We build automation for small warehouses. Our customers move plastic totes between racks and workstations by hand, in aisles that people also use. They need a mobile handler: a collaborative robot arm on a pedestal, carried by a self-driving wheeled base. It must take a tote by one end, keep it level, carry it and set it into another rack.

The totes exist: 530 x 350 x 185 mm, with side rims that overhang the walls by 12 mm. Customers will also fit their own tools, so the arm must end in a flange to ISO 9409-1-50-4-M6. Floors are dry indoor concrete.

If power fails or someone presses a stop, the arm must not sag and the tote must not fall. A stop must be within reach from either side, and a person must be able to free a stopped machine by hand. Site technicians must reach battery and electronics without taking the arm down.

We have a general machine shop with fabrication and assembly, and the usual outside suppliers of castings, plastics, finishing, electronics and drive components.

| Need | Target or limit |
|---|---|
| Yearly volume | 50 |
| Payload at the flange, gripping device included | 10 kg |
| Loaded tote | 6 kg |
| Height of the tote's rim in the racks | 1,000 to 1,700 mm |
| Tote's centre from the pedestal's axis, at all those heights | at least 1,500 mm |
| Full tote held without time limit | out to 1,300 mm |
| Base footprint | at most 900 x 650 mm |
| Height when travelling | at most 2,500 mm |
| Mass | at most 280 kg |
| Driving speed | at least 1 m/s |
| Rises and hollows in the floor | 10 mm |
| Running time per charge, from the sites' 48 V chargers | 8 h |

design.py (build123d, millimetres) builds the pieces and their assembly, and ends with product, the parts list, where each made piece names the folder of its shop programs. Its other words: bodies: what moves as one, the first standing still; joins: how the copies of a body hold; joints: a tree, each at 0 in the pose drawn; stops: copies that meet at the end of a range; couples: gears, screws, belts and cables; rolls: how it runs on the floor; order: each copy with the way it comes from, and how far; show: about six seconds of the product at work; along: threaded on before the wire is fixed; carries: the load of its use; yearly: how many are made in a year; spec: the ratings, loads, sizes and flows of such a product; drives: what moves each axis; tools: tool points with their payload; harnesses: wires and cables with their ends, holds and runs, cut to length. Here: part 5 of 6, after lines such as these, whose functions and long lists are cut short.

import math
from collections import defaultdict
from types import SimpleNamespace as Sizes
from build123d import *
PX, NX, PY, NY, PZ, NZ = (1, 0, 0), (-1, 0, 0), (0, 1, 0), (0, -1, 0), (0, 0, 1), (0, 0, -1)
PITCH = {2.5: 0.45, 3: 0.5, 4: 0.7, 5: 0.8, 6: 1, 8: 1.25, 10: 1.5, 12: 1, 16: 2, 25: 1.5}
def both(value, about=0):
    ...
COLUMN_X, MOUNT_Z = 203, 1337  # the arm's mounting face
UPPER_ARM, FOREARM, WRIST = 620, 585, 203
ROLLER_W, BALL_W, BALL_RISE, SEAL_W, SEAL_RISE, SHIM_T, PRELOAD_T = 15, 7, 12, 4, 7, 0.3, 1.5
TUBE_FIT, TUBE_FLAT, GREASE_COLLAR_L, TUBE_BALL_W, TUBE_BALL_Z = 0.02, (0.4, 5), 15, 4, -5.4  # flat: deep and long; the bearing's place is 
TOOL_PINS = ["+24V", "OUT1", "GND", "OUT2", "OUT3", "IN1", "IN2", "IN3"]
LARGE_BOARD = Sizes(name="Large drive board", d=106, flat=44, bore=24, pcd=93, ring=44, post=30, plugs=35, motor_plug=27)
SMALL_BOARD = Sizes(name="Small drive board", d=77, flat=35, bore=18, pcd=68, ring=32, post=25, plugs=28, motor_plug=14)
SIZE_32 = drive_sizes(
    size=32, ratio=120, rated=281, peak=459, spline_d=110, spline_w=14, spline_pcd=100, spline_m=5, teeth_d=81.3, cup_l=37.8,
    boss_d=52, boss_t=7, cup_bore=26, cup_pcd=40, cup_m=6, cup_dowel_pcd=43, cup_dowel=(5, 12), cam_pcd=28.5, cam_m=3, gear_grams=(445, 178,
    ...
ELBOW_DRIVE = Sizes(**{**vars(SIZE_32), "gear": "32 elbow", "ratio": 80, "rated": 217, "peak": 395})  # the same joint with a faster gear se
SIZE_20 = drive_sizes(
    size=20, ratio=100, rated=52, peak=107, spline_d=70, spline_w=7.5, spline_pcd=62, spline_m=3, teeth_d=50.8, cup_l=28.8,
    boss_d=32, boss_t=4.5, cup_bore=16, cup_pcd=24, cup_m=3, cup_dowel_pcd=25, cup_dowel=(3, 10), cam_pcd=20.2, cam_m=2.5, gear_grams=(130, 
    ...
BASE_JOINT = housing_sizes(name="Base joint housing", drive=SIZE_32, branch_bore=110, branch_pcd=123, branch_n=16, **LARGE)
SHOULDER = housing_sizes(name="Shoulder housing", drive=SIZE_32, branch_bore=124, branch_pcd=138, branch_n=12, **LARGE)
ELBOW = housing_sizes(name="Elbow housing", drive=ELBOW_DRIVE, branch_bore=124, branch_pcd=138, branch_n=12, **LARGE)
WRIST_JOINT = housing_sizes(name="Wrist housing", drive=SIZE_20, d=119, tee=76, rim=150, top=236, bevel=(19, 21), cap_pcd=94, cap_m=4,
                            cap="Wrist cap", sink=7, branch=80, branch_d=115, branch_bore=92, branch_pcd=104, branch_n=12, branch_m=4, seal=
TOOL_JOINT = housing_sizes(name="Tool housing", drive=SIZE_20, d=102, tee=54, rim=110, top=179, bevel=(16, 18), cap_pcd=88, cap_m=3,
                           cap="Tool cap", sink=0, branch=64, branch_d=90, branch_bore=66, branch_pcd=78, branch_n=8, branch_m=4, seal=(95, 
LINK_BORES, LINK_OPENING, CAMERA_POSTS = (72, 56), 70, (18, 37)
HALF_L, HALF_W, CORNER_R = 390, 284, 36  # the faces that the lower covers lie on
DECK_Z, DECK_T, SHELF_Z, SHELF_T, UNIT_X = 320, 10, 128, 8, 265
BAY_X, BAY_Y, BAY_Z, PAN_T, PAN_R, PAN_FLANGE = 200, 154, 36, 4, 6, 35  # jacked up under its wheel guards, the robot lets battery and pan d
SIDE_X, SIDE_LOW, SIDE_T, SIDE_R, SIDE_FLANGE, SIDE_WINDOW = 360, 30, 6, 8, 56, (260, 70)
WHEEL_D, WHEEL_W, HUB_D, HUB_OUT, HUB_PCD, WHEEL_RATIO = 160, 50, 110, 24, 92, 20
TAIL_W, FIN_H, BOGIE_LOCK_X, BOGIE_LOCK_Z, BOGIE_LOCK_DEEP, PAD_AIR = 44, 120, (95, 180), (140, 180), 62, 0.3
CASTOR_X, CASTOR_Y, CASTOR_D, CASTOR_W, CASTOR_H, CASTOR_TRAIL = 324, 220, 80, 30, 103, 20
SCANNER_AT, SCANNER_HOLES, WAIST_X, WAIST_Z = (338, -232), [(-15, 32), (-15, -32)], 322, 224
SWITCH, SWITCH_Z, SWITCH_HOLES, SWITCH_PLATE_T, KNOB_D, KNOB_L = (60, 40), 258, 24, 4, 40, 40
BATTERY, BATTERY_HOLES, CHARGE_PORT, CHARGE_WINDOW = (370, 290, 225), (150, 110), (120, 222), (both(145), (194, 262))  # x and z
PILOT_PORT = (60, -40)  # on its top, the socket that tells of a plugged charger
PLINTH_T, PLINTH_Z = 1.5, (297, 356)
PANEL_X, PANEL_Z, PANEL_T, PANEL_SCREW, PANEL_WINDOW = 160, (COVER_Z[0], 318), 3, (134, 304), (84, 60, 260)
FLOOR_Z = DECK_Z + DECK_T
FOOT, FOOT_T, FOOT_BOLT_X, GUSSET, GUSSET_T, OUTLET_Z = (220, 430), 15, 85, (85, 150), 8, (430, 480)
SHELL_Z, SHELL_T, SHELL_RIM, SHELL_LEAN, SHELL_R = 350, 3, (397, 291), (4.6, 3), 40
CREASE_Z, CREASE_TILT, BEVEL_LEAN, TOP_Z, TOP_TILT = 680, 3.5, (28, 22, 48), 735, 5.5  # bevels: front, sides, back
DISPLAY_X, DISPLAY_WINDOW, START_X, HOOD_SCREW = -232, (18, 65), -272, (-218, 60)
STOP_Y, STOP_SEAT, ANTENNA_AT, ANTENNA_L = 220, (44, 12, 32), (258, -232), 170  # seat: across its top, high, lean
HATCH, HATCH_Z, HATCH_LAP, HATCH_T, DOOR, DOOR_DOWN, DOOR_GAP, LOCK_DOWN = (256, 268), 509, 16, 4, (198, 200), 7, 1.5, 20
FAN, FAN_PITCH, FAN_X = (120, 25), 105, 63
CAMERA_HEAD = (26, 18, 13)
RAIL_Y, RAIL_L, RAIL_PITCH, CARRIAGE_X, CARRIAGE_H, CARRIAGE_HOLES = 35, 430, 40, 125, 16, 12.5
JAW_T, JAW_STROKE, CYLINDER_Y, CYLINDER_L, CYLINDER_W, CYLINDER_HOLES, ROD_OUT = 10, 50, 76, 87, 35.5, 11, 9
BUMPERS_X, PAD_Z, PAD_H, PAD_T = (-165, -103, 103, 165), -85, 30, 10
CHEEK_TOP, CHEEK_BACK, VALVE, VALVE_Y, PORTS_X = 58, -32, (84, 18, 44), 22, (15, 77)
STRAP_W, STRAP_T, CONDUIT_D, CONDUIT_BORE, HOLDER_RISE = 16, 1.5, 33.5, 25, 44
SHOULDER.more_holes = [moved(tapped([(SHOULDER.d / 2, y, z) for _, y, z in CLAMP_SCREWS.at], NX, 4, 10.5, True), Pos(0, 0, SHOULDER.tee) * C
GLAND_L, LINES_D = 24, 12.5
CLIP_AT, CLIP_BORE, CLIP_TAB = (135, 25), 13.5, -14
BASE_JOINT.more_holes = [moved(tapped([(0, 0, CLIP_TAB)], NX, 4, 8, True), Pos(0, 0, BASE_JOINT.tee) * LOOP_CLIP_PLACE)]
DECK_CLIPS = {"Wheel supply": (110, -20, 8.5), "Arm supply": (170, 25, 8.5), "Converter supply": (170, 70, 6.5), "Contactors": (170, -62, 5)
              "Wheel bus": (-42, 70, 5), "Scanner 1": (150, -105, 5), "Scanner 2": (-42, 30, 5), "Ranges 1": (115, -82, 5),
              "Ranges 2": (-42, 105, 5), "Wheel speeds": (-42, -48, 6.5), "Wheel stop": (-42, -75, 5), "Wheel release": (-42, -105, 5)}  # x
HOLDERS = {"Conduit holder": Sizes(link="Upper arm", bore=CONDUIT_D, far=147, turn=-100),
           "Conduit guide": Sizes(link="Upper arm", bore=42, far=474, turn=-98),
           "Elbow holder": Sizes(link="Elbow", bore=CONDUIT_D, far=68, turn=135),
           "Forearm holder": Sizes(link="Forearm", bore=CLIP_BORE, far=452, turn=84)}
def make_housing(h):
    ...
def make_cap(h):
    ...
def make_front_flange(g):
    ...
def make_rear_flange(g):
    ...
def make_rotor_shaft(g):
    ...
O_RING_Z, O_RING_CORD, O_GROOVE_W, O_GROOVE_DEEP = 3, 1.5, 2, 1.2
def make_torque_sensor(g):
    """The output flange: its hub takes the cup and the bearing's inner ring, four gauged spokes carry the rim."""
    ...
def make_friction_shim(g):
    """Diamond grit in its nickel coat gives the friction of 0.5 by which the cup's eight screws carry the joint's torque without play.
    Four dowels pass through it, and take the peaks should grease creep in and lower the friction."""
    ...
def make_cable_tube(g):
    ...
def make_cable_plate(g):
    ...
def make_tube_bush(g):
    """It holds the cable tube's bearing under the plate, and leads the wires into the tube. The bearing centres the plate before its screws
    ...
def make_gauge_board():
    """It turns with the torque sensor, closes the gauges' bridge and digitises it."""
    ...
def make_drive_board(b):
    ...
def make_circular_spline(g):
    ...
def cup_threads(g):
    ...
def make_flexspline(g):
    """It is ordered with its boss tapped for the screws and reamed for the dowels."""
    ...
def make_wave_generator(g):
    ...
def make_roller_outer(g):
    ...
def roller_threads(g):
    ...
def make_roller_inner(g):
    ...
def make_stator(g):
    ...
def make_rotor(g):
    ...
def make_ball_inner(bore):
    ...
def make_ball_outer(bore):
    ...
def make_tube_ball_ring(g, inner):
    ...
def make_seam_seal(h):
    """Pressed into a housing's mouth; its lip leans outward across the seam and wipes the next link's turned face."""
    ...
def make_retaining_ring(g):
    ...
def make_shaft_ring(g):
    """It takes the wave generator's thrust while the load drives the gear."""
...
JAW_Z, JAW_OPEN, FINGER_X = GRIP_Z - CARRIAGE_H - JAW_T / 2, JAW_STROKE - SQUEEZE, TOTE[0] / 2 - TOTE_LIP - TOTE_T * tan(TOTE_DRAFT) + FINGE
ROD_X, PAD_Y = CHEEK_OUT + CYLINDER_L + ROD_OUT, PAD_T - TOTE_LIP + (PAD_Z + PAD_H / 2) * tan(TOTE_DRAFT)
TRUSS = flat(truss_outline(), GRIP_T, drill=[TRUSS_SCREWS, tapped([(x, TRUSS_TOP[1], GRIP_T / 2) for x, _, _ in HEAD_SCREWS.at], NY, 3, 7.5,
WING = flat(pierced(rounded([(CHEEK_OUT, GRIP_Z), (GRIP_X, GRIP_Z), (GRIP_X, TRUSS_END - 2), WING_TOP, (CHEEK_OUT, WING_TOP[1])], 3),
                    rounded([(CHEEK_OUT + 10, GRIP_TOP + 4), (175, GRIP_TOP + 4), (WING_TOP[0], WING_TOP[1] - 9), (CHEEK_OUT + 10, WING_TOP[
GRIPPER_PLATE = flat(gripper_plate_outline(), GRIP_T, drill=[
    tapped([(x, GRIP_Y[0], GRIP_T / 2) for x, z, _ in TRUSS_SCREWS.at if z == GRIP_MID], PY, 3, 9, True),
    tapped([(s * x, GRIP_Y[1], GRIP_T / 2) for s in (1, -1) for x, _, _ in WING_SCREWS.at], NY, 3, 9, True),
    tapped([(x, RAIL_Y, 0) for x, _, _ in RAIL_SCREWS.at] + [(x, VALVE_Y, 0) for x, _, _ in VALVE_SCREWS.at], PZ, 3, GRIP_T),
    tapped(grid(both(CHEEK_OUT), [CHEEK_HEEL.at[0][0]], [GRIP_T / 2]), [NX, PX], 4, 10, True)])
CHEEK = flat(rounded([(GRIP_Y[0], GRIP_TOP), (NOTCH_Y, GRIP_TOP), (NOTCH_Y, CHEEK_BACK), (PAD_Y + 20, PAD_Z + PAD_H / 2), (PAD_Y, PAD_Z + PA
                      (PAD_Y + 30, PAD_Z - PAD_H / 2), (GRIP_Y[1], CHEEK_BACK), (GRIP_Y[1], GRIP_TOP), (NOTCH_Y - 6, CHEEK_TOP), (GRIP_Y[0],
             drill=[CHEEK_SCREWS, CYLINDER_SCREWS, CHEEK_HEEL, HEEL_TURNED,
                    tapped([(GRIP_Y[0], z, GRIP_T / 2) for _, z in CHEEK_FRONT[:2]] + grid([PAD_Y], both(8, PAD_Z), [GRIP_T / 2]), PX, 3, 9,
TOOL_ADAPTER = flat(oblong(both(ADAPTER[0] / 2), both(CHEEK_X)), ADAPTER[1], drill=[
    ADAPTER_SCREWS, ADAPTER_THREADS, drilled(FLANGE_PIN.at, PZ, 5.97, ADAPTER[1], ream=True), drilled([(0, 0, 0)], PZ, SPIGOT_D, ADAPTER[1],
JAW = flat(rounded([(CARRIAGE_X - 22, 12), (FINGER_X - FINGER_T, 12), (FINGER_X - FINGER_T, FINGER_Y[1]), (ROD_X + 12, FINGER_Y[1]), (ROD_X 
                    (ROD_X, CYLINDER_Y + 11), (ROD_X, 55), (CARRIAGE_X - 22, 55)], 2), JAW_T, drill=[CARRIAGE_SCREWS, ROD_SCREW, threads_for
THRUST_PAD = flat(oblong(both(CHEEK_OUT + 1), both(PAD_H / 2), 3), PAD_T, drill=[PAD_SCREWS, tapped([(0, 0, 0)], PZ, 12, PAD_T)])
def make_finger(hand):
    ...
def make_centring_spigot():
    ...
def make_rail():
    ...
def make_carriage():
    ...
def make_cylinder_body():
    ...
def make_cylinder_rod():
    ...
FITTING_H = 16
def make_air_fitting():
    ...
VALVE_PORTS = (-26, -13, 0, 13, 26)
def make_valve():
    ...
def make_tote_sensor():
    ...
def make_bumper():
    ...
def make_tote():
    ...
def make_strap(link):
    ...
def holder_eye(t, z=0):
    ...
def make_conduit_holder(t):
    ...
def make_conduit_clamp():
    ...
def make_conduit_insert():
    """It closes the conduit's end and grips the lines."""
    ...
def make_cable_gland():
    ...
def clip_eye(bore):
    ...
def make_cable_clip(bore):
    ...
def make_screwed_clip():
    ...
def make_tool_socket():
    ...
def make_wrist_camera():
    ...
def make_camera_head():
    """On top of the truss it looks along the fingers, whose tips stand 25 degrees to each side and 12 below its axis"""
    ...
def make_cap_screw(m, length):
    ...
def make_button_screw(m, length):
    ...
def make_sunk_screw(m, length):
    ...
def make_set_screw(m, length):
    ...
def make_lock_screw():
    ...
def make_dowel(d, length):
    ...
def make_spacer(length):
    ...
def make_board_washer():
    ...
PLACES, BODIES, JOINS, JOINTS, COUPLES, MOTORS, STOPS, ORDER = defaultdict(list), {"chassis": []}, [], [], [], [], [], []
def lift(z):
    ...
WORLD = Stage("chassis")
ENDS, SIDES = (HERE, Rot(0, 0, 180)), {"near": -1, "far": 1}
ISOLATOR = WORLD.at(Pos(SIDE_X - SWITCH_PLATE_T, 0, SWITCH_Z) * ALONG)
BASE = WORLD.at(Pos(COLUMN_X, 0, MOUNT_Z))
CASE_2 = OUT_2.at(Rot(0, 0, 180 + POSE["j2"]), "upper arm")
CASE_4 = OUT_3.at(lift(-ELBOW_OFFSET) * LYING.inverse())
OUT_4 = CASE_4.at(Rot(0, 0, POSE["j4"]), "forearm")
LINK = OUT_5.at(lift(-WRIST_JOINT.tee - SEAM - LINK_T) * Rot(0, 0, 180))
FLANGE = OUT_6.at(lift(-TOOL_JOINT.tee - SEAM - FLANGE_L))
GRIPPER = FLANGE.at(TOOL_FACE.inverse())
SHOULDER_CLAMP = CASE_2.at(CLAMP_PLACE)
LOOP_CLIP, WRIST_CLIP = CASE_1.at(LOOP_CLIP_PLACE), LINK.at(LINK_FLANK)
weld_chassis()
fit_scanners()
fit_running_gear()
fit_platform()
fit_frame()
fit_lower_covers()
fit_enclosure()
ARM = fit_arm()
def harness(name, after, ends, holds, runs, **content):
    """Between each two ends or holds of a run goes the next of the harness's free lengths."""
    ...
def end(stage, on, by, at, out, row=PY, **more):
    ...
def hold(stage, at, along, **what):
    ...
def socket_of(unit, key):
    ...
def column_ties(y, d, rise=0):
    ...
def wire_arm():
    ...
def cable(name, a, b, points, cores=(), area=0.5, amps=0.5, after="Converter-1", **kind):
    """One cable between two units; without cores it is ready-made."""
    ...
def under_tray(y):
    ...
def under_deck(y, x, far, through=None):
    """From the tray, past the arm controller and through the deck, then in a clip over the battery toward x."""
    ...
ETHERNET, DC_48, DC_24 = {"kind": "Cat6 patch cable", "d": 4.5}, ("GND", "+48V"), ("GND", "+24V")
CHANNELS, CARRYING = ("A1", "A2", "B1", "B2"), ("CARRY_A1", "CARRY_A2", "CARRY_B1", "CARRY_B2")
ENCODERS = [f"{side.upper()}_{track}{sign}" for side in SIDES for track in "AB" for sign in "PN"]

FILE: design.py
def wire_platform():
    battery = end(WORLD, "Battery-1", "SB50", (BATTERY[0] / 2, 115, 190), PX)
    line, load = (end(ISOLATOR, "Main switch-1", "ferrule", at, out, row, pitch=14)
                  for at, out, row in (((SWITCH[0] / 2, 0, -SWITCH[1] / 2), PX, PY), ((0, 18, -SWITCH[1]), NZ, PX)))
    for name, a, b, points in (("Battery", battery, line, [(285, 118, 200), (325, 100, 235)]), ("Main supply", load, socket_of(POWER_UNIT, "battery"), [(277, 0, 266)])):
        harness(name, "Main switch-1", {"a": a, "b": b}, {}, [["a", *points, "b"]],
                wires=[["GND", "a.1", "b.1", "6 mm2 silicone black", 40], ["+48V", "a.2", "b.2", "6 mm2 silicone red", 40]])
    cable("Wheel supply", socket_of(POWER_UNIT, "wheels"), socket_of(WHEEL_DRIVE, "power"), [(235, -22, 290), "clip", (-225, -15, 285)], DC_48, 2.5, 12)
    cable("Arm supply", socket_of(POWER_UNIT, "arm"), socket_of(ARM_CONTROLLER, "power"), [(240, 25, 295), "clip", (80, 30, 315), (45, 30, 355)], DC_48, 2.5, 15)
    cable("Converter supply", socket_of(CONVERTER, "power"), socket_of(POWER_UNIT, "converter"), under_deck(110, 245, 48), DC_48, 1, 6)
    cable("Contactors", socket_of(SAFETY_CONTROLLER, "coils"), socket_of(POWER_UNIT, "coils"), under_deck(-85, 245, -48), CHANNELS, 0.25)
    cable("Wheel bus", socket_of(COMPUTER, "wheels"), socket_of(WHEEL_DRIVE, "bus"), under_deck(86, -225, 20), **ETHERNET)
    cable("Arm network", socket_of(COMPUTER, "arm"), socket_of(ARM_CONTROLLER, "net"), [*under_tray(98)[:2], (10, 66, 480), (45, 60, 430)], **ETHERNET)
    cable("Arm stop", socket_of(SAFETY_CONTROLLER, "arm"), socket_of(ARM_CONTROLLER, "stop"), [*under_tray(-60), (22, -60, 425)], (*CHANNELS, *CARRYING), 0.14, 0.2)
    cable("Wheel stop", socket_of(SAFETY_CONTROLLER, "wheels"), socket_of(WHEEL_DRIVE, "stop"), under_deck(-124, -205, -10, -75), CHANNELS, 0.25)
    cable("Wheel speeds", socket_of(SAFETY_CONTROLLER, "speeds"), socket_of(WHEEL_DRIVE, "speeds"), under_deck(-48, -195, 15), ENCODERS, 0.14, 0.02,
          kind="8x0.14 screened cable, twisted pairs", d=6.2)
    pilot = end(WORLD, "Battery-1", QUAD, (*PILOT_PORT, BAY_Z + PAN_T + BATTERY[2]), PZ, PX)
    cable("Charger interlock", socket_of(SAFETY_CONTROLLER, "charger"), pilot, [*under_tray(-34), (55, -38, 410)], CHANNELS, 0.25, 0.02)
    cable("Release state", socket_of(SAFETY_CONTROLLER, "release"), socket_of(BRAKE_RELEASE, "safety"), [(-55, -150, 595), (-55, -188, 540), (-50, -175, 420)],
          (*DC_24, "A1", "B1"), 0.25, 0.2)
    cable("Arm release", socket_of(BRAKE_RELEASE, "arm"), socket_of(ARM_CONTROLLER, "release"), [(0, -150, 400), (10, -45, 435)], (*DC_48, "DATA+", "DATA-"), 0.25, 1)
    cable("Wheel release", socket_of(BRAKE_RELEASE, "wheels"), socket_of(WHEEL_DRIVE, "release"), [(15, -150, 372), (20, -115, FLOOR_Z + 8), "clip", (-205, -40, DECK_Z - 32)],
          DC_48, 0.5, 1)
    cable("Router network", socket_of(COMPUTER, "router"), socket_of(ROUTER, "net"), [(-112, -45, 560)], **ETHERNET)
    cable("Safety network", socket_of(SAFETY_CONTROLLER, "net"), socket_of(ROUTER, "safety"), [(-105, -125, 575)], **ETHERNET)
    cable("Computer supply", socket_of(CONVERTER, "computer"), socket_of(COMPUTER, "power"), [(-95, 112, 580)], DC_24, 0.5, 2.5)
    cable("Router supply", socket_of(CONVERTER, "router"), socket_of(ROUTER, "power"), [(-90, 20, 580), (-125, -85, 575)], DC_24)
    cable("Safety supply", socket_of(CONVERTER, "safety"), socket_of(SAFETY_CONTROLLER, "power"), [(-70, 30, 590)], DC_24, 0.5, 1.5)
    pump = WORLD.at(Pos(*COMPRESSOR_AT, COLUMN_Z + BUFFER[1]))
    cable("Compressor", socket_of(CONVERTER, "compressor"), end(pump, "Compressor-1", "lead", (-70, 0, 42), NX), [*under_tray(130), (85, 150, 435)], DC_24, 0.5, 2.5)
    for k, (key, turn, lane, data_lane) in enumerate((("rear", 0, -96, -20), ("front", 180, -112, 120)), 1):
        corner = WORLD.at(Rot(0, 0, turn))
        way = [corner.point(p) for p in ((225, -115, 270), (240, -157, 205), (222, -205, 172))]
        cable(f"Scanner {k}", socket_of(SAFETY_CONTROLLER, key), end(corner, f"Scanner-{k}", "M8 8", (SCANNER_AT[0] - 45, SCANNER_AT[1] - 9, 157), NX),
              [*under_deck(lane, 0.9 * way[0][0], 0.95 * way[0][1], DECK_CLIPS[f"Scanner {k}"][1]), *way[1:]], (*DC_24, *CHANNELS, "FIELD1", "FIELD2"), 0.14, 0.2)
        data = [corner.point(p) for p in ((205, -95, 250), (225, -122, 195), (238, -157, 178), (218, -195, 162))]
        cable(f"Ranges {k}", socket_of(COMPUTER, key), end(corner, f"Scanner-{k}", "M8 4", (SCANNER_AT[0] - 45, SCANNER_AT[1] + 9, 157), NX),
              [*under_deck(data_lane, 0.9 * data[0][0], 0.95 * data[0][1], DECK_CLIPS[f"Ranges {k}"][1]), *data], **ETHERNET)
    for k, (name, side) in enumerate(SIDES.items(), 1):
        motor = end(WORLD, f"Wheel motor-{k}", "lead", (0, side * (SWING_Y + 18), AXLE_Z + HUB_D / 2), PZ)
        cable(f"Wheel motor {k}", motor, socket_of(WHEEL_DRIVE, name), [(-40, side * 195, 205), "clip", (-245, side * 157, 232), (-268, side * 100, 255)],
              after="Cable clip 5-2", kind="ready-made servo cable with brake and encoder cores", d=8, amps=6)
        lock = end(WORLD, f"Bogie lock-{k}", "lead", (BOGIE_LOCK_X[0], side * (BAY_Y + SIDE_T + 10), sum(BOGIE_LOCK_Z) / 2), NX)
        cable(f"Bogie lock {k}", lock, socket_of(WHEEL_DRIVE, f"{name} lock"), ["clip", (-215, side * 168, 192), (-262, side * 152, 212), (-252, side * 95, 228)],
              ("+48V", "COIL", "SHUT1", "SHUT2"), 0.25, 0.25, "Cable clip 5-2")
        inlet = end(WORLD, f"Charging socket-{k}", "Mega-Fit 2x2", (0, side * (HALF_W + PLINTH_T + PANEL_T - 12), PANEL_WINDOW[2]), (0, -side, 0), PX)
        port = end(WORLD, "Battery-1", "Mega-Fit 2x2", (CHARGE_PORT[0], side * BATTERY[1] / 2, CHARGE_PORT[1]), (0, side, 0), PX)
        cable(f"Charging {k}", inlet, port, [(60, side * 210, 240)], ("GND", "CHARGE", "PILOT1", "PILOT2"), 2.5, (15, 15, 0.02, 0.02))
        service_loop = [(-95, -60 + side * 70, 625), (-165, side * 165, 635), (-140, side * (STOP_Y - 5), 600), (-45, side * STOP_Y, 600)]
        button = end(WORLD, f"Stop switch-{k}", QUAD, (0, side * STOP_Y, TOP_Z + STOP_SEAT[1] - 47), NZ)
        cable(f"Stop {k}", socket_of(SAFETY_CONTROLLER, name), button, service_loop, CHANNELS, 0.25)
    top, face = WORLD.at(TOP), WORLD.at(TOP * HOOD_TOP)
    cable("Antenna", socket_of(ROUTER, "antenna"), end(top, "Antenna-1", "SMA", (*ANTENNA_AT, -12), NZ), [(-130, -170, 560), (0, -228, 520), (130, -235, 470), (235, -235, 560)], kind="coax", d=3)
    rising = lambda y: [(-110, y, 640), top.point(PANEL_WAY_X, y / 4, -10), top.point(PANEL_WAY_X - 25, y / 2, 18)]
    cable("Display", socket_of(COMPUTER, "display"), end(face, "Display-1", "JST XH 4", (DISPLAY_X + 10, 20, -8.6), NZ), rising(20), ("GND", "+5V", "TX", "RX"), 0.14, 0.1, "@shell")
    cable("Start", socket_of(SAFETY_CONTROLLER, "start"), end(face, "Start button-1", "JST XH 2", (START_X + 8.5, 0, -22), PX), rising(-20), ("+24V", "START"), 0.14, 0.1, "@shell")
    vent = WORLD.at(lift(SHELL_Z) * ENDS[1] * SHELL_SIDE * lift(-SHELL_T - HATCH_T - FAN[1]))
    fans = {f"fan {k}": end(vent, f"Fan-{k}", "JST XH 2", (x, -50, 0), NZ) for k, x in enumerate(both(FAN_X - 44), 1)}
    harness("Fans", "Converter-1", {"a": {**socket_of(CONVERTER, "fans"), "keyed": "label"}, **fans}, {}, [["a", (-70, 175, 555), (-60, 185, 450), vent.point(x, -75, -45), fan] for fan, x in zip(fans, both(20))],
            wires=[[net, f"a.{2 * k + n}", f"{fan}.{n}", f"AWG24 {colour}", 0.15] for k, fan in enumerate(fans) for n, net, colour in zip((1, 2), DC_24, ("black", "red"))])


def wire_gripper():
    valve, top = GRIPPER.at(Pos(0, VALVE_Y, GRIP_TOP)), JAW_Z + CYLINDER_W / 2 + FITTING_H
    for k, (hand, far, port) in enumerate([(1, 0, 4), (1, 1, 3), (-1, 0, 1), (-1, 1, 2)], 1):
        x = hand * (CHEEK_OUT + PORTS_X[far])
        arch = [GRIPPER.point(VALVE_PORTS[port] + hand * 20, 34 - 16 * far, 86 + 3 * far), GRIPPER.point(x - hand * 22, 50, 66 + 12 * far)]
        cable(f"Jaw air {k}", end(valve, "Valve-1", "fitting", (VALVE_PORTS[port], 0, VALVE[2] + 8), PZ), end(GRIPPER, f"Air fitting-{k}", "fitting", (x, CYLINDER_Y, top), PZ),
              arch, after="Valve-1", kind=f"PU hose {'blue' if k == 2 else 'black'}", d=4)
    for k, hand in enumerate((1, -1), 1):
        switch = end(GRIPPER, f"Cylinder-{k}", "lead", (hand * (CHEEK_OUT + 40), CYLINDER_Y, JAW_Z + CYLINDER_W / 2 + 3), PZ)
        way = [GRIPPER.point(hand * 85, 40, 60), GRIPPER.point(hand * 55, 24, 66)]
        cable(f"Jaw switch {k}", switch, end(valve, "Valve-1", "JST PH 3", (hand * (VALVE[0] / 2 - 8), 0, 38), (hand, 0, 0)), way, (*DC_24, "SHUT"), 0.08, 0.02, "Valve-1", d=2.4)
    sensor = end(GRIPPER, "Tote sensor-1", "lead", (0, PAD_Y + 28, PAD_Z), PY, PX)
    cable("Tote sensor", sensor, end(valve, "Valve-1", "JST PH 3", (0, VALVE[1] / 2, 8), PY, PX), [GRIPPER.point(0, 60, -50), GRIPPER.point(0, 64, 16)], (*DC_24, "TOTE"), 0.08, 0.02, "Valve-1", d=2.4)
    outlet = end(FLANGE, "Tool socket-1", "M8 8", Vector(FLANGE_SOCKET.at[0]) + (8, 0, 0), PX, PZ, exit=GRIPPER.way(NX))
    cable("Gripper", outlet, end(valve, "Valve-1", "lead", (-20, -VALVE[1] / 2, 25), NY, PX), [GRIPPER.point(-60, 35, 115), GRIPPER.point(-70, 0, 95), GRIPPER.point(-35, -18, 55)],
          TOOL_PINS, 0.08, 0.1, "@gripper", d=4)


def wire_dress_pack():
    """Air for the gripper and the camera's two cables: up the column, out of the base, and along the arm in a ribbed conduit.
    They cross J1 and J2 in one free loop each, gripped at both ends and under no pull: from the gland in the base to a clip on the turning
    housing, and from there to the clamp on the shoulder. The second loop has the length for the 169 degrees each way that the column leaves to J2.
    The camera head's coax crosses J6 in the air hose's sleeve."""
    camera, valve = LINK.at(Pos(WRIST + CAMERA_POSTS[0], 0, 6)), GRIPPER.at(Pos(0, VALVE_Y, GRIP_TOP))
    pump = WORLD.at(Pos(*COMPRESSOR_AT, COLUMN_Z + BUFFER[1]))
    ends = {"computer": socket_of(COMPUTER, "camera"), "converter": {**socket_of(CONVERTER, "camera"), "keyed": "label"},
            "compressor": end(pump, "Compressor-1", "fitting", (-68, 0, 92), NX),
            "picture": end(camera, "Wrist camera-1", "JST GH 4", (-17, 14, 0), NZ, exit=camera.way((0.4, 0.4, -1)), fitted_in_place=True),
            "supply": end(camera, "Wrist camera-1", "JST PH 2", (-17, -14, 0), NZ, exit=camera.way((0.4, 0.4, -1)), fitted_in_place=True),
            "video": end(camera, "Wrist camera-1", "U.FL", (-5, 0, 0), NZ, exit=camera.way((-0.3, 0.6, -1)), fitted_in_place=True),
            "head": end(GRIPPER.at(HEAD_PLACE), "Camera head-1", "SMA", (-CAMERA_HEAD[0] / 2, -8, 8), NX),
            "valve": end(valve, "Valve-1", "fitting", (VALVE_PORTS[0], 0, VALVE[2] + 8), PZ, fitted_in_place=True)}
    guide = HOLDERS["Conduit guide"]
    holds = {"trunk": hold(WORLD, (COLUMN_X - 85, 0, OUTLET_Z[1]), PX), **column_ties(-4, 13),
             "bridge": hold(BASE, (-2, 12, -6.5), PX, tie="Cable bridge-1", after="Cable bridge-1"),
             "gland": hold(BASE.at(GLAND_PLACE), (0, 0, GLAND_L - 8), PZ, by="Cable gland-1"),
             "turret": hold(LOOP_CLIP, clip_eye(CLIP_BORE), PZ, by="Loop clip-1"),
             "fork": hold(GRIPPER, (-82, 25, 85), (0.5, -0.7, 0.5)),
             "shoulder": hold(SHOULDER_CLAMP, (SHOULDER.d / 2 + HOLDER_RISE, 0, 0), PZ, by="Conduit clamp-1"),
             **{h.link.lower(): hold(h.stage, holder_eye(h), PZ, by=h.copy) for h in HOLDERS.values() if h is not guide},
             "wrist": hold(WRIST_CLIP, clip_eye(CLIP_BORE), PZ, by="Wrist clip-1")}
    led = lambda stage, *points: [stage.point(p) for p in points]
    loop_1 = [(60, 175, 30), (75, 270, -15), (55, 345, 10), (20, 340, 100), (10, 260, 175), (35, 140, 205)]
    loop_2 = [(105, -10, 160), (145, -60, 140), (165, -100, 175), (125, -110, 240), (62, -125, 280)]
    conduit = [CASE_2.point(311, -84, 22), *led(guide.stage, *(holder_eye(guide, z) for z in (-30, 0, 30))),
               *led(CASE_4, (196, 95, 70), (155, 38, 110), (100, -20, 130), (42, -72, 122), (-25, -92, 88), (-70, -82, 22))]
    runs = [["computer", *under_tray(48)[:2], (20, 20, 475), "trunk"], ["converter", *under_tray(62)[:2], (20, 35, 490), "trunk"],
            ["compressor", (70, 140, 470), (40, 75, 470), (65, 15, 475), "trunk"],
            ["trunk", (COLUMN_X - 10, -8, OUTLET_Z[1] + 60), "low", "high", BASE.point(-40, 0, -50), "bridge", *led(BASE, (28, 24, -4), (34, 34, 22), (14, 42, 42)), "gland"],
            {"via": ["gland", *led(BASE, *loop_1), "turret", *led(BASE, *loop_2), "shoulder"], "cover": "ties"},
            {"via": ["shoulder", *led(CASE_2, (14, -119, -22), (48, -111, 6), (95, -102, 14)), "upper arm", *conduit, "elbow"], "cover": f"conduit {CONDUIT_BORE}"},
            {"via": ["elbow", *led(OUT_4, (0, -150, -160), (0, -230, -260), (0, -150, -360)), "forearm"], "cover": "sleeve"},
            {"via": ["forearm", *led(LINK, (-95, -20, 72), (-60, 55, 66), (10, 88, 52), (80, 76, 30)), "wrist"], "cover": "sleeve"},
            ["wrist", *led(LINK, (180, 70, 8), (200, 55, -22), (195, 25, -28)), "picture"],
            {"via": ["wrist", *led(LINK, (195, 68, 10), (222, 42, -22), (212, 0, -28)), "supply"], "cover": "sleeve"},
            {"via": ["wrist", *led(GRIPPER, (-110, 145, 100), (-122, 160, 50), (-145, 255, 30), (-125, 312, 45), (-88, 265, 52), (-78, 160, 58), (-90, 85, 62)),
                     "fork"], "cover": "sleeve"},
            {"via": ["fork", GRIPPER.point(-50, 15, 108), "valve"], "cover": "sleeve"}, ["fork", GRIPPER.point(-55, 3, 85), "head"],
            ["video", *led(LINK, (170, 30, -12), (110, 62, -6), (100, 70, 18)), "wrist"]]
    cores = lambda nets, colours, amps: [[net, str(k), str(k), colour, amps] for k, (net, colour) in enumerate(zip(nets, colours), 1)]
    harness("Dress pack", "@gripper", ends, holds, runs, cables=[
        {"kind": "Cat6 robot cable, green", "d": 5.4, "from": "computer", "to": "picture"},
        {"kind": "2x0.2 robot cable, orange", "d": 6.5, "from": "converter", "to": "supply", "cores": cores(DC_24, ("blue", "brown"), 0.15)},
        {"kind": "micro coax robot cable", "d": 1.8, "from": "video", "to": "head"},
        {"kind": "PU hose 6x4, blue", "d": 6, "from": "compressor", "to": "valve"}])


wire_platform()
wire_arm()
wire_gripper()
wire_dress_pack()


def copies(name, piece):
    return [(place, piece) for place in PLACES[name]]


if __name__ == "__main__":
    assembly = Compound(children=[
        *[place * piece for place, piece in copies("Side plate", make_side_plate())],  # Side plate
        *[place * piece for place, piece in copies("Pivot boss", make_pivot_boss())],  # Pivot boss
        *[place * piece for place, piece in copies("Castor shelf", make_plate(SHELF))],  # Castor shelf
        *[place * piece for place, piece in copies("Castor block", make_box_tube(CASTOR_BLOCK))],  # Castor block
        *[place * piece for place, piece in copies("Switch plate", make_plate(SWITCH_PLATE))],  # Switch plate
        *[place * piece for place, piece in copies("Wheel guard", make_plate(WHEEL_GUARD))],  # Wheel guard
        *[place * piece for place, piece in copies("Cover post", make_box_tube(COVER_POST))],  # Cover post
        *[place * piece for place, piece in copies("Cover bracket", make_plate(COVER_BRACKET))],  # Cover bracket
        *[place * piece for place, piece in copies("Side rail", make_box_tube(SIDE_RAIL))],  # Side rail
        *[place * piece for place, piece in copies("Swing arm", make_plate(SWING_ARM))],  # Swing arm
        *[place * piece for place, piece in copies("Castor pad", make_plate(CASTOR_PAD))],  # Castor pad
        *[place * piece for place, piece in copies("Swing hub", make_swing_hub())],  # Swing hub
        *[place * piece for place, piece in copies("Pivot bush", make_pivot_bush())],  # Pivot bush
        *[place * piece for place, piece in copies("Wheel motor", make_wheel_motor())],  # Wheel motor
        *[place * piece for place, piece in copies("Drive wheel", make_drive_wheel())],  # Drive wheel
        *[place * piece for place, piece in copies("Pivot pin", make_pivot_pin())],  # Pivot pin
        *[place * piece for place, piece in copies("Bogie lock", make_bogie_lock())],  # Bogie lock
        *[place * piece for place, piece in copies("Castor plate", make_castor_plate())],  # Castor plate
        *[place * piece for place, piece in copies("Castor fork", make_castor_fork())],  # Castor fork

        *[place * piece for place, piece in copies("Castor wheel", make_castor_wheel())],  # Castor wheel
        *[place * piece for place, piece in copies("Battery pan", make_strip(PAN))],  # Battery pan
        *[place * piece for place, piece in copies("Battery", make_battery())],  # Battery
        *[place * piece for place, piece in copies("Wheel drive", make_cased_unit(WHEEL_DRIVE))],  # Wheel drive
        *[place * piece for place, piece in copies("Power unit", make_cased_unit(POWER_UNIT))],  # Power unit
        *[place * piece for place, piece in copies("Main switch", make_main_switch())],  # Main switch
        *[place * piece for place, piece in copies("Switch knob", make_switch_knob())],  # Switch knob
        *[place * piece for place, piece in copies("Scanner", make_scanner())],  # Scanner
        *[place * piece for place, piece in copies("Cable clip 8", make_cable_clip(8.5))],  # Cable clip 8
        *[place * piece for place, piece in copies("Deck plate", make_plate(DECK))],  # Deck plate
        *[place * piece for place, piece in copies("Cable clip 6", make_cable_clip(6.5))],  # Cable clip 6
        *[place * piece for place, piece in copies("Cable clip 5", make_cable_clip(5))],  # Cable clip 5
        *[place * piece for place, piece in copies("Arm controller", make_cased_unit(ARM_CONTROLLER))],  # Arm controller
        *[place * piece for place, piece in copies("Brake release", make_brake_release())],  # Brake release
        *[place * piece for place, piece in copies("Release knob", make_release_knob())],  # Release knob
        *[place * piece for place, piece in copies("Frame sill", make_plate(SILL))],  # Frame sill
        *[place * piece for place, piece in copies("Front upright", make_box_tube(FRONT_UPRIGHT))],  # Front upright
        *[place * piece for place, piece in copies("Tray rail", make_box_tube(TRAY_RAIL))],  # Tray rail
        *[place * piece for place, piece in copies("Top beam", make_box_tube(TOP_BEAM))],  # Top beam
        *[place * piece for place, piece in copies("Rear upright", make_box_tube(REAR_UPRIGHT))],  # Rear upright
        *[place * piece for place, piece in copies("Column foot", make_plate(COLUMN_FOOT))],  # Column foot
        *[place * piece for place, piece in copies("Column", make_column())],  # Column
        *[place * piece for place, piece in copies("Column gusset", make_plate(COLUMN_GUSSET))],  # Column gusset
        *[place * piece for place, piece in copies("Column flange", make_column_flange())],  # Column flange
        *[place * piece for place, piece in copies("Column grommet", make_column_grommet())],  # Column grommet
        *[place * piece for place, piece in copies("Base pin", make_dowel(8, 20))],  # Base pin
        *[place * piece for place, piece in copies("Tie bar", make_plate(TIE_BAR))],  # Tie bar
        *[place * piece for place, piece in copies("Cable bridge", make_plate(CABLE_BRIDGE))],  # Cable bridge
        *[place * piece for place, piece in copies("Rubber buffer", make_buffer())],  # Rubber buffer
        *[place * piece for place, piece in copies("Compressor", make_compressor())],  # Compressor
        *[place * piece for place, piece in copies("Tray", make_plate(TRAY))],  # Tray
        *[place * piece for place, piece in copies("Tray grommet", make_tray_grommet())],  # Tray grommet
        *[place * piece for place, piece in copies("Shell rest", make_strip(SHELL_REST))],  # Shell rest
        *[place * piece for place, piece in copies("Converter", make_cased_unit(CONVERTER))],  # Converter
        *[place * piece for place, piece in copies("Safety controller", make_cased_unit(SAFETY_CONTROLLER))],  # Safety controller
        *[place * piece for place, piece in copies("Router", make_cased_unit(ROUTER))],  # Router
        *[place * piece for place, piece in copies("Computer", make_cased_unit(COMPUTER))],  # Computer
        *[place * piece for place, piece in copies("Plinth", make_strip(PLINTH))],  # Plinth
        *[place * piece for place, piece in copies("Switch cover", make_strip(SWITCH_COVER))],  # Switch cover
        *[place * piece for place, piece in copies("End cover", make_strip(END_COVER))],  # End cover
        *[place * piece for place, piece in copies("Skirt", make_strip(SKIRT))],  # Skirt
        *[place * piece for place, piece in copies("Side panel", make_plate(SIDE_PANEL))],  # Side panel
        *[place * piece for place, piece in copies("Charging socket", make_charging_socket())],  # Charging socket
        *[place * piece for place, piece in copies("Shell", make_shell())],  # Shell
        *[place * piece for place, piece in copies("Hatch frame", make_plate(HATCH_FRAME))],  # Hatch frame
        *[place * piece for place, piece in copies("Hinge frame leaf", make_hinge_leaf(-1))],  # Hinge frame leaf
        *[place * piece for place, piece in copies("Hinge door leaf", make_hinge_leaf(1))],  # Hinge door leaf
        *[place * piece for place, piece in copies("Hatch door", make_plate(HATCH_DOOR))],  # Hatch door
        *[place * piece for place, piece in copies("Lock body", make_lock_body())],  # Lock body
        *[place * piece for place, piece in copies("Lock plug", make_lock_plug())],  # Lock plug
        *[place * piece for place, piece in copies("Lock nut", make_panel_nut(19, 22, 3))],  # Lock nut
        *[place * piece for place, piece in copies("Lock cam", make_lock_cam())],  # Lock cam
        *[place * piece for place, piece in copies("Lock screw", make_lock_screw())],  # Lock screw
        *[place * piece for place, piece in copies("Vent panel", make_plate(VENT_PANEL))],  # Vent panel
        *[place * piece for place, piece in copies("Fan", make_fan())],  # Fan
        *[place * piece for place, piece in copies("Stop switch", make_stop_switch())],  # Stop switch
        *[place * piece for place, piece in copies("Stop head", make_stop_head())],  # Stop head
        *[place * piece for place, piece in copies("Stop nut", make_panel_nut(22, 27, 6))],  # Stop nut
        *[place * piece for place, piece in copies("Antenna", make_antenna())],  # Antenna
        *[place * piece for place, piece in copies("Antenna nut", make_panel_nut(6, 10, 3.2))],  # Antenna nut
        *[place * piece for place, piece in copies("Hood bracket", make_strip(HOOD_BRACKET))],  # Hood bracket
        *[place * piece for place, piece in copies("Cowl", make_cowl())],  # Cowl
        *[place * piece for place, piece in copies("Hood", make_hood())],  # Hood
        *[place * piece for place, piece in copies("Bezel", make_bezel())],  # Bezel
        *[place * piece for place, piece in copies("Bezel magnet", make_bezel_magnet())],  # Bezel magnet
        *[place * piece for place, piece in copies("Display", make_display())],  # Display
        *[place * piece for place, piece in copies("Start button", make_start_button())],  # Start button
        *[place * piece for place, piece in copies("Start nut", make_panel_nut(19, 22, 3))],  # Start nut
        *[place * piece for place, piece in copies("Column ring", make_column_ring())],  # Column ring
        *[place * piece for place, piece in copies("Base foot", make_base_foot())],  # Base foot
        *[place * piece for place, piece in copies("Cable gland", make_cable_gland())],  # Cable gland
        *[place * piece for place, piece in copies("Base joint housing", make_housing(BASE_JOINT))],  # Base joint housing
        *[place * piece for place, piece in copies("Seam seal 150", make_seam_seal(SHOULDER))],  # Seam seal 150
        *[place * piece for place, piece in copies("Stator 32", make_stator(SIZE_32))],  # Stator 32
        *[place * piece for place, piece in copies("Front flange 32", make_front_flange(SIZE_32))],  # Front flange 32
        *[place * piece for place, piece in copies("Shaft seal 32", make_shaft_seal(SIZE_32))],  # Shaft seal 32
        *[place * piece for place, piece in copies("Retaining ring 32", make_retaining_ring(SIZE_32))],  # Retaining ring 32
        *[place * piece for place, piece in copies("Bearing 35 outer ring", make_ball_outer(35))],  # Bearing 35 outer ring
        *[place * piece for place, piece in copies("Bearing 35 inner ring", make_ball_inner(35))],  # Bearing 35 inner ring
        *[place * piece for place, piece in copies("Rotor shaft 32", make_rotor_shaft(SIZE_32))],  # Rotor shaft 32
        *[place * piece for place, piece in copies("Shaft ring 32", make_shaft_ring(SIZE_32))],  # Shaft ring 32
        *[place * piece for place, piece in copies("Rotor 32", make_rotor(SIZE_32))],  # Rotor 32
        *[place * piece for place, piece in copies("Wave generator 32", make_wave_generator(SIZE_32))],  # Wave generator 32
        *[place * piece for place, piece in copies("Circular spline 32", make_circular_spline(SIZE_32))],  # Circular spline 32
        *[place * piece for place, piece in copies("Flexspline 32", make_flexspline(SIZE_32))],  # Flexspline 32
        *[place * piece for place, piece in copies("Output bearing outer ring 32", make_roller_outer(SIZE_32))],  # Output bearing outer ring 32
        *[place * piece for place, piece in copies("Output bearing inner ring 32", make_roller_inner(SIZE_32))],  # Output bearing inner ring 32
        *[place * piece for place, piece in copies("Torque sensor 32", make_torque_sensor(SIZE_32))],  # Torque sensor 32
        *[place * piece for place, piece in copies("Strain gauge", make_strain_gauge())],  # Strain gauge
        *[place * piece for place, piece in copies("Gauge board", make_gauge_board())],  # Gauge board
        *[place * piece for place, piece in copies("O-ring 32", make_o_ring(SIZE_32))],  # O-ring 32
        *[place * piece for place, piece in copies("Friction shim 32", make_friction_shim(SIZE_32))],  # Friction shim 32
        *[place * piece for place, piece in copies("Cable tube 32", make_cable_tube(SIZE_32))],  # Cable tube 32
        *[place * piece for place, piece in copies("Bearing 30 inner ring", make_ball_inner(30))],  # Bearing 30 inner ring
        *[place * piece for place, piece in copies("Bearing 30 outer ring", make_ball_outer(30))],  # Bearing 30 outer ring
        *[place * piece for place, piece in copies("Wave washer 32", make_preload_spring(SIZE_32))],  # Wave washer 32
        *[place * piece for place, piece in copies("Rear flange 32", make_rear_flange(SIZE_32))],  # Rear flange 32
        *[place * piece for place, piece in copies("Brake 32", make_brake(SIZE_32))],  # Brake 32
        *[place * piece for place, piece in copies("Brake disc 32", make_brake_disc(SIZE_32))],  # Brake disc 32
        *[place * piece for place, piece in copies("Motor encoder ring 32", make_motor_ring(SIZE_32))],  # Motor encoder ring 32
        *[place * piece for place, piece in copies("Spacer M3x30", make_spacer(30))],  # Spacer M3x30
        *[place * piece for place, piece in copies("Large drive board", make_drive_board(LARGE_BOARD))],  # Large drive board
        *[place * piece for place, piece in copies("Spacer M3x15", make_spacer(15))],  # Spacer M3x15
        *[place * piece for place, piece in copies("Output encoder ring 32", make_output_ring(SIZE_32))],  # Output encoder ring 32
        *[place * piece for place, piece in copies("Cable plate 32", make_cable_plate(SIZE_32))],  # Cable plate 32
        *[place * piece for place, piece in copies("Tube bush 32", make_tube_bush(SIZE_32))],  # Tube bush 32
        *[place * piece for place, piece in copies("Tube bearing outer ring 32", make_tube_ball_ring(SIZE_32, inner=False))],  # Tube bearing outer ring 32
        *[place * piece for place, piece in copies("Tube bearing inner ring 32", make_tube_ball_ring(SIZE_32, inner=True))],  # Tube bearing inner ring 32
        *[place * piece for place, piece in copies("Shoulder coupling", make_coupling(BASE_JOINT))],  # Shoulder coupling
        *[place * piece for place, piece in copies("Shoulder housing", make_housing(SHOULDER))],  # Shoulder housing
        *[place * piece for place, piece in copies("Joint band", make_joint_band())],  # Joint band
        *[place * piece for place, piece in copies("Upper arm collar", make_upper_arm_collar())],  # Upper arm collar
        *[place * piece for place, piece in copies("Upper arm tube", make_upper_arm_tube())],  # Upper arm tube
        *[place * piece for place, piece in copies("Elbow housing", make_housing(ELBOW))],  # Elbow housing
        *[place * piece for place, piece in copies("Wave generator 32 elbow", make_wave_generator(ELBOW_DRIVE))],  # Wave generator 32 elbow
        *[place * piece for place, piece in copies("Circular spline 32 elbow", make_circular_spline(ELBOW_DRIVE))],  # Circular spline 32 elbow
        *[place * piece for place, piece in copies("Flexspline 32 elbow", make_flexspline(ELBOW_DRIVE))],  # Flexspline 32 elbow
        *[place * piece for place, piece in copies("Bearing 25 inner ring", make_ball_inner(25))],  # Bearing 25 inner ring
        *[place * piece for place, piece in copies("Bearing 25 outer ring", make_ball_outer(25))],  # Bearing 25 outer ring
        *[place * piece for place, piece in copies("Wrist housing", make_housing(WRIST_JOINT))],  # Wrist housing
        *[place * piece for place, piece in copies("Seam seal 114", make_seam_seal(WRIST_JOINT))],  # Seam seal 114
        *[place * piece for place, piece in copies("Stator 20", make_stator(SIZE_20))],  # Stator 20
        *[place * piece for place, piece in copies("Front flange 20", make_front_flange(SIZE_20))],  # Front flange 20
        *[place * piece for place, piece in copies("Shaft seal 20", make_shaft_seal(SIZE_20))],  # Shaft seal 20
        *[place * piece for place, piece in copies("Retaining ring 20", make_retaining_ring(SIZE_20))],  # Retaining ring 20
        *[place * piece for place, piece in copies("Rotor shaft 20", make_rotor_shaft(SIZE_20))],  # Rotor shaft 20
        *[place * piece for place, piece in copies("Shaft ring 20", make_shaft_ring(SIZE_20))],  # Shaft ring 20
        *[place * piece for place, piece in copies("Rotor 20", make_rotor(SIZE_20))],  # Rotor 20
        *[place * piece for place, piece in copies("Wave generator 20", make_wave_generator(SIZE_20))],  # Wave generator 20
        *[place * piece for place, piece in copies("Circular spline 20", make_circular_spline(SIZE_20))],  # Circular spline 20
        *[place * piece for place, piece in copies("Flexspline 20", make_flexspline(SIZE_20))],  # Flexspline 20
        *[place * piece for place, piece in copies("Output bearing outer ring 20", make_roller_outer(SIZE_20))],  # Output bearing outer ring 20
        *[place * piece for place, piece in copies("Output bearing inner ring 20", make_roller_inner(SIZE_20))],  # Output bearing inner ring 20
        *[place * piece for place, piece in copies("Torque sensor 20", make_torque_sensor(SIZE_20))],  # Torque sensor 20
        *[place * piece for place, piece in copies("O-ring 20", make_o_ring(SIZE_20))],  # O-ring 20
        *[place * piece for place, piece in copies("Friction shim 20", make_friction_shim(SIZE_20))],  # Friction shim 20
        *[place * piece for place, piece in copies("Cable tube 20", make_cable_tube(SIZE_20))],  # Cable tube 20
        *[place * piece for place, piece in copies("Bearing 20 inner ring", make_ball_inner(20))],  # Bearing 20 inner ring
        *[place * piece for place, piece in copies("Bearing 20 outer ring", make_ball_outer(20))],  # Bearing 20 outer ring
        *[place * piece for place, piece in copies("Wave washer 20", make_preload_spring(SIZE_20))],  # Wave washer 20
        *[place * piece for place, piece in copies("Rear flange 20", make_rear_flange(SIZE_20))],  # Rear flange 20
        *[place * piece for place, piece in copies("Brake 20", make_brake(SIZE_20))],  # Brake 20
        *[place * piece for place, piece in copies("Brake disc 20", make_brake_disc(SIZE_20))],  # Brake disc 20
        *[place * piece for place, piece in copies("Motor encoder ring 20", make_motor_ring(SIZE_20))],  # Motor encoder ring 20
        *[place * piece for place, piece in copies("Spacer M3x25", make_spacer(25))],  # Spacer M3x25
        *[place * piece for place, piece in copies("Small drive board", make_drive_board(SMALL_BOARD))],  # Small drive board
        *[place * piece for place, piece in copies("Output encoder ring 20", make_output_ring(SIZE_20))],  # Output encoder ring 20
        *[place * piece for place, piece in copies("Cable plate 20", make_cable_plate(SIZE_20))],  # Cable plate 20
        *[place * piece for place, piece in copies("Tube bush 20", make_tube_bush(SIZE_20))],  # Tube bush 20
        *[place * piece for place, piece in copies("Tube bearing outer ring 20", make_tube_ball_ring(SIZE_20, inner=False))],  # Tube bearing outer ring 20
        *[place * piece for place, piece in copies("Tube bearing inner ring 20", make_tube_ball_ring(SIZE_20, inner=True))],  # Tube bearing inner ring 20
        *[place * piece for place, piece in copies("Elbow coupling", make_coupling(WRIST_JOINT))],  # Elbow coupling
        *[place * piece for place, piece in copies("Forearm hub", make_forearm_hub())],  # Forearm hub
        *[place * piece for place, piece in copies("Forearm collar", make_forearm_collar())],  # Forearm collar
        *[place * piece for place, piece in copies("Forearm tube", make_forearm_tube())],  # Forearm tube
        *[place * piece for place, piece in copies("Wrist link", make_wrist_link())],  # Wrist link
        *[place * piece for place, piece in copies("Tool housing", make_housing(TOOL_JOINT))],  # Tool housing
        *[place * piece for place, piece in copies("Seam seal 99", make_seam_seal(TOOL_JOINT))],  # Seam seal 99
        *[place * piece for place, piece in copies("Tool cap", make_cap(TOOL_JOINT))],  # Tool cap
        *[place * piece for place, piece in copies("Tool flange", make_tool_flange())],  # Tool flange
        *[place * piece for place, piece in copies("Tool socket", make_tool_socket())],  # Tool socket
        *[place * piece for place, piece in copies("Board washer", make_board_washer())],  # Board washer
        *[place * piece for place, piece in copies("Tool board", make_tool_board())],  # Tool board
        *[place * piece for place, piece in copies("Link cover", make_link_cover())],  # Link cover
        *[place * piece for place, piece in copies("Link lid", make_link_lid())],  # Link lid
        *[place * piece for place, piece in copies("Wrist camera", make_wrist_camera())],  # Wrist camera
        *[place * piece for place, piece in copies("Large cap", make_cap(SHOULDER))],  # Large cap
        *[place * piece for place, piece in copies("Wrist cap", make_cap(WRIST_JOINT))],  # Wrist cap
        *[place * piece for place, piece in copies("Conduit holder", make_conduit_holder(HOLDERS["Conduit holder"]))],  # Conduit holder
        *[place * piece for place, piece in copies("Upper arm strap", make_strap("Upper arm"))],  # Upper arm strap
        *[place * piece for place, piece in copies("Conduit guide", make_conduit_holder(HOLDERS["Conduit guide"]))],  # Conduit guide
        *[place * piece for place, piece in copies("Elbow holder", make_conduit_holder(HOLDERS["Elbow holder"]))],  # Elbow holder
        *[place * piece for place, piece in copies("Elbow strap", make_strap("Elbow"))],  # Elbow strap
        *[place * piece for place, piece in copies("Forearm holder", make_conduit_holder(HOLDERS["Forearm holder"]))],  # Forearm holder
        *[place * piece for place, piece in copies("Forearm strap", make_strap("Forearm"))],  # Forearm strap
        *[place * piece for place, piece in copies("Conduit clamp", make_conduit_clamp())],  # Conduit clamp
        *[place * piece for place, piece in copies("Conduit insert", make_conduit_insert())],  # Conduit insert
        *[place * piece for place, piece in copies("Wrist clip", make_screwed_clip())],  # Wrist clip
        *[place * piece for place, piece in copies("Loop clip", make_screwed_clip())],  # Loop clip
        *[place * piece for place, piece in copies("Tool adapter", make_plate(TOOL_ADAPTER))],  # Tool adapter
        *[place * piece for place, piece in copies("Tool pin", make_dowel(6, 16))],  # Tool pin
        *[place * piece for place, piece in copies("Centring spigot", make_centring_spigot())],  # Centring spigot
        *[place * piece for place, piece in copies("Gripper plate", make_plate(GRIPPER_PLATE))],  # Gripper plate
        *[place * piece for place, piece in copies("Guide rail", make_rail())],  # Guide rail
        *[place * piece for place, piece in copies("Carriage", make_carriage())],  # Carriage
        *[place * piece for place, piece in copies("Cheek", make_plate(CHEEK))],  # Cheek
        *[place * piece for place, piece in copies("Cylinder", make_cylinder_body())],  # Cylinder
        *[place * piece for place, piece in copies("Cylinder rod", make_cylinder_rod())],  # Cylinder rod
        *[place * piece for place, piece in copies("Air fitting", make_air_fitting())],  # Air fitting
        *[place * piece for place, piece in copies("Jaw", make_plate(JAW))],  # Jaw
        *[place * piece for place, piece in copies("Right finger", make_finger(-1))],  # Right finger
        *[place * piece for place, piece in copies("Left finger", make_finger(1))],  # Left finger
        *[place * piece for place, piece in copies("Truss", make_plate(TRUSS))],  # Truss
        *[place * piece for place, piece in copies("Camera head", make_camera_head())],  # Camera head
        *[place * piece for place, piece in copies("Wing", make_plate(WING))],  # Wing
        *[place * piece for place, piece in copies("Bumper", make_bumper())],  # Bumper
        *[place * piece for place, piece in copies("Thrust pad", make_plate(THRUST_PAD))],  # Thrust pad
        *[place * piece for place, piece in copies("Tote sensor", make_tote_sensor())],  # Tote sensor
        *[place * piece for place, piece in copies("Valve", make_valve())],  # Valve
        *[place * piece for place, piece in copies("Tote", make_tote())],  # Tote
        *[place * piece for place, piece in copies("Dowel 3x10", make_dowel(3, 10))],  # Dowel 3x10
        *[place * piece for place, piece in copies("Dowel 4x10", make_dowel(4, 10))],  # Dowel 4x10
        *[place * piece for place, piece in copies("Dowel 5x12", make_dowel(5, 12))],  # Dowel 5x12
        *[place * piece for place, piece in copies("Button screw M3x6", make_button_screw(3, 6))],  # Button screw M3x6
        *[place * piece for place, piece in copies("Button screw M3x8", make_button_screw(3, 8))],  # Button screw M3x8
        *[place * piece for place, piece in copies("Button screw M3x16", make_button_screw(3, 16))],  # Button screw M3x16
        *[place * piece for place, piece in copies("Button screw M4x8", make_button_screw(4, 8))],  # Button screw M4x8
        *[place * piece for place, piece in copies("Button screw M4x10", make_button_screw(4, 10))],  # Button screw M4x10
        *[place * piece for place, piece in copies("Button screw M4x12", make_button_screw(4, 12))],  # Button screw M4x12
        *[place * piece for place, piece in copies("Button screw M5x12", make_button_screw(5, 12))],  # Button screw M5x12
        *[place * piece for place, piece in copies("Button screw M5x16", make_button_screw(5, 16))],  # Button screw M5x16
        *[place * piece for place, piece in copies("Button screw M6x16", make_button_screw(6, 16))],  # Button screw M6x16
        *[place * piece for place, piece in copies("Button screw M8x12", make_button_screw(8, 12))],  # Button screw M8x12
        *[place * piece for place, piece in copies("Button screw M8x16", make_button_screw(8, 16))],  # Button screw M8x16
        *[place * piece for place, piece in copies("Cap screw M2.5x10", make_cap_screw(2.5, 10))],  # Cap screw M2.5x10
        *[place * piece for place, piece in copies("Cap screw M3x6", make_cap_screw(3, 6))],  # Cap screw M3x6
        *[place * piece for place, piece in copies("Cap screw M3x10", make_cap_screw(3, 10))],  # Cap screw M3x10
        *[place * piece for place, piece in copies("Cap screw M3x12", make_cap_screw(3, 12))],  # Cap screw M3x12
        *[place * piece for place, piece in copies("Cap screw M3x14", make_cap_screw(3, 14))],  # Cap screw M3x14
        *[place * piece for place, piece in copies("Cap screw M3x20", make_cap_screw(3, 20))],  # Cap screw M3x20
        *[place * piece for place, piece in copies("Cap screw M3x25", make_cap_screw(3, 25))],  # Cap screw M3x25
        *[place * piece for place, piece in copies("Cap screw M4x6", make_cap_screw(4, 6))],  # Cap screw M4x6
        *[place * piece for place, piece in copies("Cap screw M4x12", make_cap_screw(4, 12))],  # Cap screw M4x12
        *[place * piece for place, piece in copies("Cap screw M4x16", make_cap_screw(4, 16))],  # Cap screw M4x16
        *[place * piece for place, piece in copies("Cap screw M4x25", make_cap_screw(4, 25))],  # Cap screw M4x25
        *[place * piece for place, piece in copies("Cap screw M5x8", make_cap_screw(5, 8))],  # Cap screw M5x8
        *[place * piece for place, piece in copies("Cap screw M5x10", make_cap_screw(5, 10))],  # Cap screw M5x10
        *[place * piece for place, piece in copies("Cap screw M5x12", make_cap_screw(5, 12))],  # Cap screw M5x12
        *[place * piece for place, piece in copies("Cap screw M5x16", make_cap_screw(5, 16))],  # Cap screw M5x16
        *[place * piece for place, piece in copies("Cap screw M5x20", make_cap_screw(5, 20))],  # Cap screw M5x20
        *[place * piece for place, piece in copies("Cap screw M5x25", make_cap_screw(5, 25))],  # Cap screw M5x25
        *[place * piece for place, piece in copies("Cap screw M6x10", make_cap_screw(6, 10))],  # Cap screw M6x10
        *[place * piece for place, piece in copies("Cap screw M6x20", make_cap_screw(6, 20))],  # Cap screw M6x20
        *[place * piece for place, piece in copies("Cap screw M6x25", make_cap_screw(6, 25))],  # Cap screw M6x25
        *[place * piece for place, piece in copies("Cap screw M6x30", make_cap_screw(6, 30))],  # Cap screw M6x30
        *[place * piece for place, piece in copies("Cap screw M8x10", make_cap_screw(8, 10))],  # Cap screw M8x10
        *[place * piece for place, piece in copies("Cap screw M8x30", make_cap_screw(8, 30))],  # Cap screw M8x30
        *[place * piece for place, piece in copies("Cap screw M10x25", make_cap_screw(10, 25))],  # Cap screw M10x25
        *[place * piece for place, piece in copies("Set screw M3x4", make_set_screw(3, 4))],  # Set screw M3x4
        *[place * piece for place, piece in copies("Set screw M6x10", make_set_screw(6, 10))],  # Set screw M6x10
        *[place * piece for place, piece in copies("Sunk screw M3x6", make_sunk_screw(3, 6))],  # Sunk screw M3x6
        *[place * piece for place, piece in copies("Sunk screw M3x16", make_sunk_screw(3, 16))],  # Sunk screw M3x16
        *[place * piece for place, piece in copies("Sunk screw M4x10", make_sunk_screw(4, 10))],  # Sunk screw M4x10
        *[place * piece for place, piece in copies("Sunk screw M4x16", make_sunk_screw(4, 16))],  # Sunk screw M4x16
        *[place * piece for place, piece in copies("Sunk screw M6x16", make_sunk_screw(6, 16))],  # Sunk screw M6x16
    ])


# ---------------------------------------------------------------- the product

def made(material, finish, *names):
    return {name: {"folder": name.lower().replace(" ", "_"), "material": material, "finish": finish} for name in names}


def bought(name, material, finish, grams, *threads, **more):
    return {"bought": name, "material": material, "finish": finish, "grams": grams, **({"threads": [t for ts in threads for t in ts]} if threads else {}), **more}


def arm_pose(*angles):
    return {joint.name: angle for joint, angle in zip(ARM, angles)}


def female(holes):
    return [{"male": False, "d": holes.d, "pitch": PITCH[holes.d], "from": list(at), "to": list(Vector(at) + Vector(along) * holes.depth)} for at, along in zip(holes.at, holes.along)]


def thread(d, pitch, start, end, male=True):
    return [{"male": male, "d": d, "pitch": pitch, "from": [0, 0, start], "to": [0, 0, end]}]


BLACK, SATIN, WHITE, GREY, COVERS = "#1e1f23 paint", "#1e1f23 plastic", "#eeeeea paint", "#3c3d41 paint", "#24252a plastic"
BALL_BEARINGS = {35: ("6807", 29), 30: ("6806", 26), 25: ("6805", 22), 20: ("6804", 18)}
STANDARDS = {"Cap": "ISO4762", "Button": "ISO7380", "Sunk": "ISO10642", "Set": "ISO4026"}

def drive_pieces(g):
    gear = f"strain wave gear set, cup type, size {g.size}, {g.ratio}:1"
    roller = f"crossed roller bearing, bolted, sealed, {g.roller_bore} x {g.roller_d} x {ROLLER_W}" + (", made to order" if g is SIZE_32 else "")
    motor = f"frameless motor {g.stator_d} x {g.stack}, 48 V, {g.torque} N m, {g.amps} A"
    brake = f"spring-applied brake {g.brake_d}, 48 V {g.brake_watts} W, {g.brake_nm} N m"
    ball = f"ball bearing {g.tube_ball[0]}-2Z, {g.tube_d} x {g.tube_ball[1]} x {TUBE_BALL_W}"
    gear_set = {f"Circular spline {g.gear}": bought(gear, "steel", "steel", g.gear_grams[0]),
                f"Flexspline {g.gear}": bought(gear, "steel", "steel", g.gear_grams[1], female(cup_threads(g))),
                f"Wave generator {g.gear}": bought(gear, "steel", "steel", g.gear_grams[2])}
    pieces = {
        "Output bearing outer ring": bought(roller, "steel", "steel", g.roller_grams[0]),
        "Output bearing inner ring": bought(roller, "steel", "steel", g.roller_grams[1], female(roller_threads(g))),
        "Stator": bought(motor, "steel", "copper", g.motor_grams[0]),
        "Rotor": bought(motor, "steel", "blackened steel", g.motor_grams[1]),
        "Brake": bought(brake, "steel", "zinc steel", g.brake_grams[0]),
        "Brake disc": bought(brake, "steel", "blackened steel", g.brake_grams[1]),
        "Shaft seal": bought(f"shaft seal {g.front_d} x {g.front_d + SEAL_RISE} x {SEAL_W}", "rubber NBR", "black rubber", 3),
        "O-ring": bought(f"O-ring {g.roller_bore - 3} x {O_RING_CORD}, NBR 70", "rubber NBR", "black rubber", 0.5),
        "Retaining ring": bought(f"single-turn retaining ring for a {g.front_d + BALL_RISE} mm bore", "spring steel", "blackened steel", 1.7, flexible=True),
        "Shaft ring": bought(f"single-turn retaining ring for a {g.front_d} mm shaft", "spring steel", "blackened steel", 1.2, flexible=True),
        "Wave washer": bought(f"wave washer for a {g.rear_d + BALL_RISE} mm bearing seat", "spring steel", "blackened steel", 2),
        "Motor encoder ring": bought(f"magnetic encoder ring {g.board.ring}, bore {g.tail_d}", "steel", "dark grey", 16),
        "Output encoder ring": bought(f"magnetic encoder ring {g.board.ring}, bore {g.tube_d}", "steel", "dark grey", 24, female(output_ring_thread(g))),
        **{f"Tube bearing {side} ring": bought(ball, "steel", "steel", g.tube_ball[2] / 2) for side in ("inner", "outer")},
    }
    sized = lambda *names: [f"{name} {g.size}" for name in names]
    return {**gear_set, **dict(zip(sized(*pieces), pieces.values())),
            **made("aluminium 6061-T6", "aluminium", *sized("Front flange", "Rear flange", "Cable tube", "Tube bush")),
            **made("aluminium 7075-T6", "aluminium", *sized("Torque sensor")),
            **made("aluminium 5052-H32", "aluminium", *sized("Cable plate")),
            **made("alloy steel 42CrMo4", "steel", *sized("Rotor shaft")),
            **made("stainless steel 304", "stainless steel", *sized("Friction shim"))}


CASTOR = f"AGV castor {CASTOR_D} x {CASTOR_W}, offset {CASTOR_TRAIL}, polyurethane tread, 200 kg"
MAIN_SWITCH = "battery isolator switch, two poles, 48 V DC 63 A, lockable"
RELEASE_UNIT = "brake release unit 48 V 1 A with its own protected 20 Wh battery and a selector switch, pressed to release"
WHEEL_UNIT = f"wheel hub motor 48 V 250 W with planetary gearbox {WHEEL_RATIO}:1, brake and encoder"
END_CLAMP = "conduit end clamp with a three-hole insert and a foot for two screws"
STOP = "emergency stop 22 mm, head 30, twist to release, 2 NC"
LOCK, HINGE, START = "cam latch 19 x 16, cranked cam 35, with a thumb turn", f"flush hinge {HINGE_L} x {2 * HINGE_LEAF}", "push button 19 mm, momentary, 24 V"
GUIDE, CYLINDER = f"miniature profile rail 15 x {RAIL_L} with two long carriages", f"compact air cylinder 20 x {JAW_STROKE}, ISO 21287, with magnetic switch"

product = {
    "name": "Mobile collaborative arm for totes",
    "yearly": 50,
    "pieces": {
        # platform
        **made("mild steel S235", BLACK, "Battery pan", "Side plate", "Castor shelf", "Castor block", "Switch plate", "Pivot boss", "Wheel guard", "Cover post",
               "Cover bracket", "Side rail", "Swing arm", "Castor pad", "Swing hub"),
        **made("aluminium 5052-H32", "aluminium", "Deck plate", "Tray", "Shell rest", "Tie bar", "Cable bridge"),
        **made("aluminium 5052-H32", "#101114 paint", "Plinth"),
        **made("aluminium 5052-H32", GREY, "Side panel"),
        **made("ABS", "#303238 plastic", "End cover", "Switch cover", "Skirt"),
        "Pivot bush": bought("sintered bronze bush 20 x 24 x 20", "sintered bronze", "bronze", 19),
        **made("hardened shaft steel", "steel", "Pivot pin"),
